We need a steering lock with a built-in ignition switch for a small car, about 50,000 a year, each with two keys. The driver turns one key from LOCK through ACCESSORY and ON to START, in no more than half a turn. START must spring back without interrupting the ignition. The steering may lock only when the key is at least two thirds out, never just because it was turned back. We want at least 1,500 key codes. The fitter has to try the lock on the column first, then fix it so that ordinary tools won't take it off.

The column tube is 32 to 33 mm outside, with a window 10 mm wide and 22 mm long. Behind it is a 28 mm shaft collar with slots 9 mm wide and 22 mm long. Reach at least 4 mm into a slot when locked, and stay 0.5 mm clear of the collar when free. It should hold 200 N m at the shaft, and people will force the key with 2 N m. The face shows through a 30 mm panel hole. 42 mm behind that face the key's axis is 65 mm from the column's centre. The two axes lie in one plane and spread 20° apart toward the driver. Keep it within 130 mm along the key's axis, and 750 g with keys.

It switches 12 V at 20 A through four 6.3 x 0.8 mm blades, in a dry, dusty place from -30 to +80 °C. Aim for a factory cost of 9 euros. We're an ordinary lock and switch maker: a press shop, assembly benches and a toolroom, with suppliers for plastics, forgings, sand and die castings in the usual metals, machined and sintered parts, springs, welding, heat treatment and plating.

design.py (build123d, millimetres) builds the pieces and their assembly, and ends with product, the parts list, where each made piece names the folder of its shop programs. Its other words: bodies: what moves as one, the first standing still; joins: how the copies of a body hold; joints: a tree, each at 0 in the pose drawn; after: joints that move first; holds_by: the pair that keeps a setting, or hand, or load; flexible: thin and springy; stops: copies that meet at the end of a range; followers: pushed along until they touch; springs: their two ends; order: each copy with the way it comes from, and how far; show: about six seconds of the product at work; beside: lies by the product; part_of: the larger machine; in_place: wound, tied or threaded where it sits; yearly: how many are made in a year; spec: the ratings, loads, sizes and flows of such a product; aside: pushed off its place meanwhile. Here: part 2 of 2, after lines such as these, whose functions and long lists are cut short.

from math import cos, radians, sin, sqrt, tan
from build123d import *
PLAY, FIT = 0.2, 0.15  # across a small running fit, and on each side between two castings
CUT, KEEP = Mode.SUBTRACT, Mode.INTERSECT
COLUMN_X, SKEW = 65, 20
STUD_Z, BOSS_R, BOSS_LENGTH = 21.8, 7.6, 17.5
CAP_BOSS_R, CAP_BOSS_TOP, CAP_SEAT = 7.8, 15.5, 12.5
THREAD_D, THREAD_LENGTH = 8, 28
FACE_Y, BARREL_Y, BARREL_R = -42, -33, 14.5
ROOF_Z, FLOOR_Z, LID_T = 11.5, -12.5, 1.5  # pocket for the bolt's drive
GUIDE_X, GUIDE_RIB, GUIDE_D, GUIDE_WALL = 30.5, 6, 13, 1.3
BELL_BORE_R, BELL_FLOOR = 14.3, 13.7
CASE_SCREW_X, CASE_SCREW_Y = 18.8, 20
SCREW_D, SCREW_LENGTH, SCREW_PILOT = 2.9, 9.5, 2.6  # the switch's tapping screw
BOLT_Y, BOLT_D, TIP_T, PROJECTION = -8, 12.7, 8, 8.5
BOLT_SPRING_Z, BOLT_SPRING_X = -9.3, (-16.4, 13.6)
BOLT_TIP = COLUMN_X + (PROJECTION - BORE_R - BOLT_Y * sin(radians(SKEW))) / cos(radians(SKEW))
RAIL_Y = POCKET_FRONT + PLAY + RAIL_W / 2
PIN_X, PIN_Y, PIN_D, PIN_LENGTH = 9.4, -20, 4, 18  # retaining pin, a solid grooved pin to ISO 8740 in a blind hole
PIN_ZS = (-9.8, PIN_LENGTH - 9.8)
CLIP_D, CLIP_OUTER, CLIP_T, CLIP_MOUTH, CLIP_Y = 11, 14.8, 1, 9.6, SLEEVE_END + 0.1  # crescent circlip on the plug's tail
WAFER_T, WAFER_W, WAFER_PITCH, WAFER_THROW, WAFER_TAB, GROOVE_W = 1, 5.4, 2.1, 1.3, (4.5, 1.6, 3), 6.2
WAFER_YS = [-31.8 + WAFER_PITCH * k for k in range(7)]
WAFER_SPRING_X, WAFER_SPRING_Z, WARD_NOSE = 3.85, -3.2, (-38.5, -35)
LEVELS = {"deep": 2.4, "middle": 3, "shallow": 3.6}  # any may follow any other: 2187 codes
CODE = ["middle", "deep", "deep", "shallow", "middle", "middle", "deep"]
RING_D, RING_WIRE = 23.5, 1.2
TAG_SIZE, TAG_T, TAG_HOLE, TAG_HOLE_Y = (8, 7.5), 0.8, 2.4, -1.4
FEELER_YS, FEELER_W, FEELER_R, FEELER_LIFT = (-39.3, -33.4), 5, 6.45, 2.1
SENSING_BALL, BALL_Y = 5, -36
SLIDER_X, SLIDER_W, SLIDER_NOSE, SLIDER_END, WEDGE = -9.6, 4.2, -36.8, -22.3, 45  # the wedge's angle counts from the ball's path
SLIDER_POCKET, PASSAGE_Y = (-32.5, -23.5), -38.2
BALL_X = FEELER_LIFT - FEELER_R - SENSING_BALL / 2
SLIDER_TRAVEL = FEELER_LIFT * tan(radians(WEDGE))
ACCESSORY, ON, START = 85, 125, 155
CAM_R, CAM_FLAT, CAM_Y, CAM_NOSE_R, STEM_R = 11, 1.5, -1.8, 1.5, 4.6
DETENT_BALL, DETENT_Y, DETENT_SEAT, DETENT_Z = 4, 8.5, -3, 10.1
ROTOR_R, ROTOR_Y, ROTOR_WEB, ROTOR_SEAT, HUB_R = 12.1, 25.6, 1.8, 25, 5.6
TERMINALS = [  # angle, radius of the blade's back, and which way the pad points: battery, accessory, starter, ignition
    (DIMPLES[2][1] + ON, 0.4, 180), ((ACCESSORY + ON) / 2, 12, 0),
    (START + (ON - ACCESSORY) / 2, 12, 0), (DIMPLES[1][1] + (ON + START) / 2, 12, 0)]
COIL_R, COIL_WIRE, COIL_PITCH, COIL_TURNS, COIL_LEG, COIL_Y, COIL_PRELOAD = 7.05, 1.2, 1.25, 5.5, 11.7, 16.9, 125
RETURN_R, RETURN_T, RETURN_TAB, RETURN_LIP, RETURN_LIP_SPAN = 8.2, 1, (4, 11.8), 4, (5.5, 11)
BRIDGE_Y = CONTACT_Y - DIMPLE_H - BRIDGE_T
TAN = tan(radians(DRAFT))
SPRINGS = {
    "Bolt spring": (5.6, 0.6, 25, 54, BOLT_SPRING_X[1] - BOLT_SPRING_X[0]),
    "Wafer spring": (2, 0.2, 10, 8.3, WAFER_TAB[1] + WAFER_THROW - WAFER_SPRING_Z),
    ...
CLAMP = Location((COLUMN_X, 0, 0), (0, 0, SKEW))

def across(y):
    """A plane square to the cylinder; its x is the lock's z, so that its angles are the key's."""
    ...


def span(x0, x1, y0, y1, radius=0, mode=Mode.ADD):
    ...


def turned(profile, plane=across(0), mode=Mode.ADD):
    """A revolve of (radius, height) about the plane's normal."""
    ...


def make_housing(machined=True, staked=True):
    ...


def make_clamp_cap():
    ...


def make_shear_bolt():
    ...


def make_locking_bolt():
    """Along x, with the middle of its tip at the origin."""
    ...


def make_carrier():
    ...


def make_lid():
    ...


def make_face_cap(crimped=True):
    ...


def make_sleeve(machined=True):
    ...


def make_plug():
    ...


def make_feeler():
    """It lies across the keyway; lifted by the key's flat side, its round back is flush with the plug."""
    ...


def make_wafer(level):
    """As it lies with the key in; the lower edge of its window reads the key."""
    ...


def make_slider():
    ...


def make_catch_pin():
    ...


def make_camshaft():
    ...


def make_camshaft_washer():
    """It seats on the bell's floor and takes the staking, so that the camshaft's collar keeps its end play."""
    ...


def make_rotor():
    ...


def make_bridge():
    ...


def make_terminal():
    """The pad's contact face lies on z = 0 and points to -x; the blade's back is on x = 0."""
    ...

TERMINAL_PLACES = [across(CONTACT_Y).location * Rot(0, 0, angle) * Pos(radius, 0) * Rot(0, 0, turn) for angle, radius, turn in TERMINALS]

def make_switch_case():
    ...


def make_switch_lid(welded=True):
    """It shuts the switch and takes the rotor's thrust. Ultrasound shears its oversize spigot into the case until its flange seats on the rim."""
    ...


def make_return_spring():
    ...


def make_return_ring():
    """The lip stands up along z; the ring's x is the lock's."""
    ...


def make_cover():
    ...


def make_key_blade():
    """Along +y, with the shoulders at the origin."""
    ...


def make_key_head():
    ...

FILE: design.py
def make_key_ring():
    with BuildPart() as ring:
        Torus(RING_D / 2, RING_WIRE / 2)  # the wire's ends butt; their joint is left out
    return ring.part


def make_tag():
    with BuildPart() as tag:
        with BuildSketch():
            with Locations((0, -TAG_HOLE_Y)):
                RectangleRounded(*TAG_SIZE, 1)
            Circle(TAG_HOLE / 2, mode=CUT)
        extrude(amount=TAG_T)
    return tag.part

def make_spring(name):
    outer, wire, _, _, fitted = SPRINGS[name]
    with BuildPart() as spring:
        with BuildSketch():
            Circle(outer / 2)
            Circle(outer / 2 - wire, mode=CUT)
        extrude(amount=fitted)
    return spring.part


def make_ball(d):
    with BuildPart() as ball:
        Sphere(d / 2)
    return ball.part


def make_retaining_pin():
    with BuildPart() as pin:  # without the three grooves whose raised edges grip the hole
        Cylinder(PIN_D / 2, PIN_LENGTH, align=(Align.CENTER, Align.CENTER, Align.MIN))
        chamfer(pin.edges().filter_by(GeomType.CIRCLE), 0.4)
    return pin.part


def make_circlip():
    with BuildPart() as clip:
        with BuildSketch():
            Circle(CLIP_OUTER / 2)
            Circle(CLIP_D / 2, mode=CUT)
            span(-CLIP_MOUTH / 2, CLIP_MOUTH / 2, -CLIP_OUTER, 0, mode=CUT)
            span(-CLIP_OUTER, CLIP_OUTER, -CLIP_OUTER, -3.5, mode=CUT)
        extrude(amount=CLIP_T)
    return clip.part


def make_screw():
    with BuildPart() as screw:  # pan head without its cross recess
        turned([(0, -SCREW_LENGTH), (0.3, -SCREW_LENGTH), (SCREW_D / 2, 2.3 - SCREW_LENGTH), (SCREW_D / 2, 0), (2.75, 0), (2.75, 1.2), (1.7, 2.4), (0, 2.4)], Plane.XY)
    return screw.part


LOCK = Location((0, 0, 17.7), (0.6, -12.6, 0))

KEYS = [Pos(144.6, 24.6, 3) * Rot(0, 0, 202) * Rot(-3.6, -7.4, 0), Pos(118, 4.6, 2.9) * Rot(0, 0, 195.3) * Rot(-3.5, 6.8, 0)]
RING = Pos(117.8, 46.4, 10.4) * Rot(0, 0, 38.4) * Rot(56.5, 0, 0)
TAG = Pos(108.5, 39.2, 9.9) * Rot(0, 0, 44) * Rot(-1.5, 27, 0)


def place(x, y, z, axis=(0, 0, 1)):
    return LOCK * Plane((x, y, z), z_dir=axis).location


def at(x, y, z):
    return tuple((LOCK * Pos(x, y, z)).position)


def way(x, y, z):
    return tuple(Vector(at(x, y, z)) - LOCK.position)


SIDES = [(-1) ** k for k in range(len(CODE))]
WAFERS = [LOCK * Pos(0, y, 0) * Rot(0, 180 * k, 0) * Pos(0, WAFER_T / 2, WAFER_THROW) * Rot(90, 0, 0) for k, y in enumerate(WAFER_YS)]

if __name__ == "__main__":
    shear_bolt, key_blade, key_head, terminal = make_shear_bolt(), make_key_blade(), make_key_head(), make_terminal()
    wafer, spring = {level: make_wafer(level) for level in LEVELS}, {name: make_spring(name) for name in SPRINGS}
    assembly = Compound(children=[
        LOCK * make_housing(),  # Housing-1
        LOCK * CLAMP * make_clamp_cap(),  # Clamp cap-1
        *[LOCK * CLAMP * Pos(CAP_SEAT, 0, z) * Rot(0, 90, 0) * Rot(0, 0, turn) * shear_bolt for z, turn in ((STUD_Z, 30), (-STUD_Z, 20))],  # Shear bolt
        LOCK * Pos(BOLT_TIP, BOLT_Y, 0) * make_locking_bolt(),  # Locking bolt-1
        LOCK * make_carrier(),  # Carrier-1
        place(BOLT_SPRING_X[0], RAIL_Y, BOLT_SPRING_Z, (1, 0, 0)) * spring["Bolt spring"],  # Bolt spring-1
        LOCK * Pos(0, 0, FLOOR_Z - LID_T) * make_lid(),  # Lid-1
        place(0, FACE_Y, 0, (0, 1, 0)) * make_face_cap(),  # Face cap-1
        LOCK * make_sleeve(),  # Sleeve-1
        place(PIN_X, PIN_Y, PIN_ZS[0]) * make_retaining_pin(),  # Retaining pin-1
        LOCK * make_plug(),  # Plug-1
        LOCK * across(CLIP_Y).location * make_circlip(),  # Circlip-1
        *[p * wafer[level] for p, level in zip(WAFERS, CODE) if level == "deep"],  # Deep wafer
        *[p * wafer[level] for p, level in zip(WAFERS, CODE) if level == "middle"],  # Middle wafer
        *[p * wafer[level] for p, level in zip(WAFERS, CODE) if level == "shallow"],  # Shallow wafer
        *[place(s * WAFER_SPRING_X, y, s * WAFER_SPRING_Z, (0, 0, s)) * spring["Wafer spring"] for s, y in zip(SIDES, WAFER_YS)],  # Wafer spring
        LOCK * make_feeler(),  # Feeler-1
        place(BALL_X, BALL_Y, 0) * make_ball(SENSING_BALL),  # Outer ball-1
        LOCK * Pos(SLIDER_X, 0, 0) * make_slider(),  # Slider-1
        place(SLIDER_X, SLIDER_END, 0, (0, 1, 0)) * spring["Slider spring"],  # Slider spring-1
        place(SLIDER_X, SLIDER_POCKET[1], 0, (0, 1, 0)) * make_catch_pin(),  # Catch pin-1
        place(SLIDER_X, SLIDER_POCKET[0], 0, (0, 1, 0)) * spring["Catch spring"],  # Catch spring-1
        LOCK * make_camshaft(),  # Camshaft-1
        place(0, DETENT_Y, DETENT_Z) * make_ball(DETENT_BALL),  # Detent ball-1
        place(0, DETENT_Y, DETENT_SEAT) * spring["Detent spring"],  # Detent spring-1
        LOCK * across(BELL_FLOOR).location * make_camshaft_washer(),  # Camshaft washer-1
        LOCK * make_rotor(),  # Rotor-1
        LOCK * Plane.XZ.offset(PLAY / 2 - ROTOR_Y).location * make_return_ring(),  # Return ring-1
        LOCK * across(COIL_Y).location * Rot(0, 0, 90) * make_return_spring(),  # Return spring-1
        place(0, ROTOR_SEAT, 0, (0, 1, 0)) * spring["Contact spring"],  # Contact spring-1
        LOCK * across(BRIDGE_Y).location * make_bridge(),  # Contact bridge-1
        *[LOCK * p * terminal for p in TERMINAL_PLACES],  # Terminal
        LOCK * make_switch_case(),  # Switch case-1
        LOCK * make_switch_lid(),  # Switch lid-1
        place(CASE_SCREW_X, CASE_SCREW_Y, 0, (1, 0, 0)) * make_screw(),  # Case screw-1
        LOCK * make_cover(),  # Cover-1
        *[p * key_blade for p in KEYS],  # Key blade
        *[p * key_head for p in KEYS],  # Key head
        RING * make_key_ring(),  # Key ring-1
        TAG * make_tag(),  # Tag-1
    ])


def made(name, material, finish=None, **more):
    return {name: {"folder": name.lower().replace(" ", "_"), "material": material, "finish": finish or material, **more}}


def put(copies, direction, travel=30):
    return {"put": copies.split(", "), "from": way(*direction), "travel": travel}


def slide(name, on, point, direction, travel):
    return {"name": name, "type": "slide", "on": on, "moves": name, "at": at(*point), "axis": way(*direction), "range": travel}


def seated(copy, name, first, second, point, direction):
    end = Vector(point) + Vector(direction) * SPRINGS[name][-1]
    return {"copy": f"{name}-{copy}", "from": [first, at(*point)], "to": [second, at(*end)]}


X, Y, Z, COLUMNWARD = Vector(1, 0, 0), Vector(0, 1, 0), Vector(0, 0, 1), Vector(1, 0, 0).rotate(Axis.Z, SKEW)
WAFER_COPIES = [f"{level.title()} wafer-{CODE[:k + 1].count(level)}" for k, level in enumerate(CODE)]
WAFER_JOINTS = [f"wafer {k + 1}" for k in range(len(CODE))]
KEY_IN = {**{joint: -WAFER_THROW for joint in WAFER_JOINTS}, "feeler": FEELER_LIFT}  # where the right key holds them
STEERING_TORQUE, SHAFT_R = 200000, 14  # N mm, on the slotted collar of the steering shaft
STROKE = CAM_R - CAM_FLAT + FLOOR_Z * TAN

product = {
    "name": "Steering column lock with ignition switch",
    "yearly": 50000,
    "pieces": {  # all that slides is greased; "zinc" is the casting alloy ZnAl4Cu1
        **made("Housing", "zinc", set=True, threads=[
            *[{"male": False, "d": THREAD_D, "pitch": 1.25, "from": tuple((CLAMP * Pos(0, 0, z)).position), "to": tuple((CLAMP * Pos(-BOSS_LENGTH, 0, z)).position)} for z in (STUD_Z, -STUD_Z)]]),
        **made("Clamp cap", "zinc"), **made("Sleeve", "zinc"), **made("Camshaft", "zinc"), **made("Carrier", "zinc"),
        **made("Plug", "zinc", "nickel"),
        **made("Shear bolt", "bolt steel 23MnB4", "zinc steel", threads=[{"male": True, "d": THREAD_D, "pitch": 1.25, "from": [0, 0, -2], "to": [0, 0, -THREAD_LENGTH]}]),
        **made("Locking bolt", "case-hardening steel 16MnCr5", "blackened steel"),
        **made("Lid", "galvanised steel DX51D", "zinc steel"), **made("Camshaft washer", "galvanised steel DX51D", "zinc steel"),
        **made("Face cap", "stainless steel 304", set=True),
        **made("Deep wafer", "brass C260"), **made("Middle wafer", "brass C260"), **made("Shallow wafer", "brass C260"),
        **made("Feeler", "case-hardening steel 16MnCr5", "blackened steel"),
        **made("Slider", "case-hardening steel 16MnCr5", "blackened steel"),
        **made("Catch pin", "case-hardening steel 16MnCr5", "blackened steel"),
        **made("Rotor", "PA6-GF30", "white plastic"), **made("Switch case", "PA6-GF30", "black plastic"), **made("Switch lid", "PA6-GF30", "black plastic", set=True),
        **made("Contact bridge", "phosphor bronze", "silver"), **made("Terminal", "brass C260", "silver"),
        **made("Cover", "TPE", "#1c1a18 plastic"),
        **made("Key blade", "nickel silver", "nickel"), **made("Key head", "PP", "#1c1a18 plastic"),
        **made("Key ring", "stainless spring steel 301", "stainless steel 304"), **made("Tag", "nickel silver", "nickel"),
        **made("Return spring", "spring steel"), **made("Return ring", "steel DC01", "zinc steel"),
        **{k: v for name in SPRINGS for k, v in made(name, "stainless steel 304" if name == "Wafer spring" else "spring steel").items()},
        "Outer ball": {"bought": f"BALL {SENSING_BALL}"}, "Detent ball": {"bought": f"BALL {DETENT_BALL}"},
        "Retaining pin": {"bought": f"grooved pin ISO 8740 {PIN_D} x {PIN_LENGTH}", "material": "steel C45", "finish": "zinc steel", "grams": 1.8},
        "Circlip": {"bought": f"crescent circlip for a groove of {CLIP_D} x {CLIP_T + 0.1}", "material": "spring steel", "finish": "blackened steel", "grams": 0.4, "flexible": True},
        "Case screw": {"bought": f"TAPPING {SCREW_D}x{SCREW_LENGTH}"}},
    "bodies": {
        # Plug, camshaft, rotor and bridge drive each other by flats with a little play, and the bridge floats on its spring; one body
        "frame": [], "plug": ["Plug-1", "Circlip-1", "Camshaft-1", "Rotor-1", "Contact bridge-1", "Contact spring-1"],
        **{joint: [copy] for joint, copy in zip(WAFER_JOINTS, WAFER_COPIES)},
        "feeler": ["Feeler-1"], "outer ball": ["Outer ball-1"], "slider": ["Slider-1"], "catch": ["Catch pin-1"],
        "bolt": ["Locking bolt-1", "Carrier-1"],  # hooked together with play
        "detent": ["Detent ball-1"], "return": ["Return ring-1"]},
    "joins": [
        ["Face cap-1", "Sleeve-1", "crimp"], ["Retaining pin-1", "Housing-1", "press"], ["Cover-1", "Housing-1", "snap"],
        ["Housing-1", "Lid-1", "stake"], ["Housing-1", "Camshaft washer-1", "stake"], ["Circlip-1", "Plug-1", "snap"],
        ["Switch lid-1", "Switch case-1", "weld"],  # ultrasonic, in a shear joint: the spigot is moulded WELD_SHEAR a side over the bore
        *[["Switch case-1", f"Terminal-{k + 1}", "overmould"] for k in range(len(TERMINALS))],
        *[[f"Key head-{k}", f"Key blade-{k}", "overmould"] for k in (1, 2)],
        *[["Key ring-1", copy, "linked"] for copy in ("Key head-1", "Key head-2", "Tag-1")]],
    "joints": [
        {"name": "key", "type": "hinge", "on": "frame", "moves": "plug", "at": at(0, WAFER_YS[2], 0), "axis": way(*Y), "range": [0, START],
         "after": KEY_IN, "holds_by": ["Detent ball-1", "Housing-1"]},  # at LOCK, ACCESSORY and ON only; START springs back
        *[slide(joint, "plug", (0, y, 0), s * Z, [-2 * WAFER_THROW, 0]) for joint, y, s in zip(WAFER_JOINTS, WAFER_YS, SIDES)],
        slide("feeler", "plug", (-FEELER_R / 2, BALL_Y, 0), -X, [0, FEELER_LIFT]),
        slide("outer ball", "frame", (BALL_X, BALL_Y, 0), -X, [0, FEELER_LIFT]),
        slide("slider", "frame", (SLIDER_X, SLIDER_POCKET[0], 0), Y, [0, SLIDER_TRAVEL]),
        slide("catch", "slider", (SLIDER_X, SLIDER_END, 0), Y, [-SLIDER_TRAVEL, 0]),
        slide("bolt", "frame", (GUIDE_X + 8, BOLT_Y, 0), X, [-STROKE, 0]),
        slide("detent", "plug", (0, DETENT_Y, DETENT_Z), Z, [-1, 0.8]),
        {"name": "return", "type": "hinge", "on": "frame", "moves": "return", "at": at(0, ROTOR_Y - RETURN_T / 2, 0), "axis": way(*Y), "range": [0, START - ON]}],
    "stops": [{"joint": "key", "at": angle, "between": ["Camshaft-1", "Housing-1"]} for angle in (0, START)],
    "followers": [
        {"joint": "outer ball", "between": ["Outer ball-1", "Feeler-1", "Plug-1"], "toward": -1},
        {"joint": "slider", "between": ["Slider-1", "Outer ball-1"], "toward": -1},
        {"joint": "catch", "between": ["Catch pin-1", "Carrier-1", "Slider-1"], "toward": 1},
        {"joint": "bolt", "between": ["Carrier-1", "Camshaft-1", "Catch pin-1"], "toward": 1},
        {"joint": "return", "between": ["Return ring-1", "Rotor-1", "Switch case-1"], "toward": -1},
        {"joint": "detent", "between": ["Detent ball-1", "Housing-1"], "toward": 1}],
    "springs": [
        *[seated(k + 1, "Wafer spring", "plug", WAFER_JOINTS[k], (s * WAFER_SPRING_X, y, s * WAFER_SPRING_Z), s * Z) for k, (s, y) in enumerate(zip(SIDES, WAFER_YS))],
        seated(1, "Slider spring", "slider", "frame", (SLIDER_X, SLIDER_END, 0), Y),
        seated(1, "Catch spring", "slider", "catch", (SLIDER_X, SLIDER_POCKET[0], 0), Y),
        seated(1, "Bolt spring", "frame", "bolt", (BOLT_SPRING_X[0], RAIL_Y, BOLT_SPRING_Z), X),
        seated(1, "Detent spring", "plug", "detent", (0, DETENT_Y, DETENT_SEAT), Z),
        {"copy": "Return spring-1", "from": ["frame", at(COIL_R, COIL_Y, COIL_LEG)], "to": ["return", at(-COIL_R, COIL_Y + COIL_PITCH * COIL_TURNS, COIL_LEG)]}],
    "order": [  # springs go in squeezed, and the return spring wound by its preload; straight moves
        {"group": "plug", "steps": [
            {"put": ["Plug-1"]}, *[put(f"Wafer spring-{k + 1}", s * Z, 15) for k, s in enumerate(SIDES)],
            *[put(copy, s * Z, 15) for copy, s in zip(WAFER_COPIES, SIDES)], put("Feeler-1", -X, 15)]},
        {"group": "catch", "steps": [{"put": ["Slider-1"]}, put("Catch pin-1", Z, 8), put("Catch spring-1", Z, 8)]},
        {"group": "cylinder", "steps": [
            {"put": ["@plug"]}, {**put("Sleeve-1", Y, 35), "aside": {copy: way(0, 0, -s * WAFER_THROW) for copy, s in zip(WAFER_COPIES, SIDES)}},  # the wafers are pressed flush
            put("Circlip-1", X, 15), put("Outer ball-1", -X, 12), put("Face cap-1", -Y, 12), put("@catch", Y), put("Slider spring-1", Y)]},
        {"group": "camshaft", "steps": [{"put": ["Camshaft-1"]}, put("Detent spring-1", Z, 20), put("Detent ball-1", Z, 10)]},
        {"group": "switch", "steps": [
            {"put": [f"Terminal-{k + 1}" for k in range(len(TERMINALS))]}, put("Switch case-1", -Y),  # moulded over the terminals
            put("Contact bridge-1", -Y), put("Contact spring-1", -Y), put("Rotor-1", -Y), put("Return ring-1", -Y), put("Return spring-1", -Y), put("Switch lid-1", -Y)]},
        {"put": ["Housing-1"]}, put("@cylinder", -Y), put("Retaining pin-1", -Z), put("@camshaft", Y, 55), put("Camshaft washer-1", Y),
        put("Locking bolt-1", X, 55), put("Carrier-1", -Z), put("Bolt spring-1", -Z, 15), put("Lid-1", -Z, 10),
        put("@switch", Y), put("Case screw-1", X, 10), put("Cover-1", Y),
        put("Clamp cap-1", COLUMNWARD), put("Shear bolt-1, Shear bolt-2", COLUMNWARD, 35),  # finger tight; only the column keeps the gap open
        {"group": "keys", "steps": [
            {"put": ["Key blade-1", "Key blade-2"]}, put("Key head-1", Z), put("Key head-2", Z),  # moulded over the blades
            put("Tag-1", Z), {"put": ["Key ring-1"], "in_place": "opened"}]},
        {"put": ["@keys"], "from": [0, 0, 1], "travel": 30}],
    "show": [
        {"move": KEY_IN, "seconds": 0.6}, {"move": {"key": ACCESSORY}, "seconds": 1.3}, {"move": {"key": ON}, "seconds": 0.6},
        {"move": {"key": START}, "seconds": 0.7}, {"move": {"key": ON}, "seconds": 0.4}, {"move": {"key": 0}, "seconds": 1.4},
        {"move": {joint: 0 for joint in KEY_IN}, "seconds": 1}],
    "spec": {
        "grams": 600, "volts": 12,  # battery, fuses, loads and wires belong to the car
        "work": [{"drive": "key", "by": "finger", "out": "bolt", "travel": 9, "newtons": 20}],
        "loads": [{"joint": "key", "newton_metres": 2},
                  {"on": "Locking bolt-1", "newtons": round(STEERING_TORQUE / SHAFT_R), "way": way(*Z), "at": at(BOLT_TIP - 4.5, BOLT_Y, -TIP_T / 2)}]},
    "part_of": "car's steering column",
    "beside": ["Key blade-1", "Key blade-2", "Key head-1", "Key head-2", "Key ring-1", "Tag-1"],
}
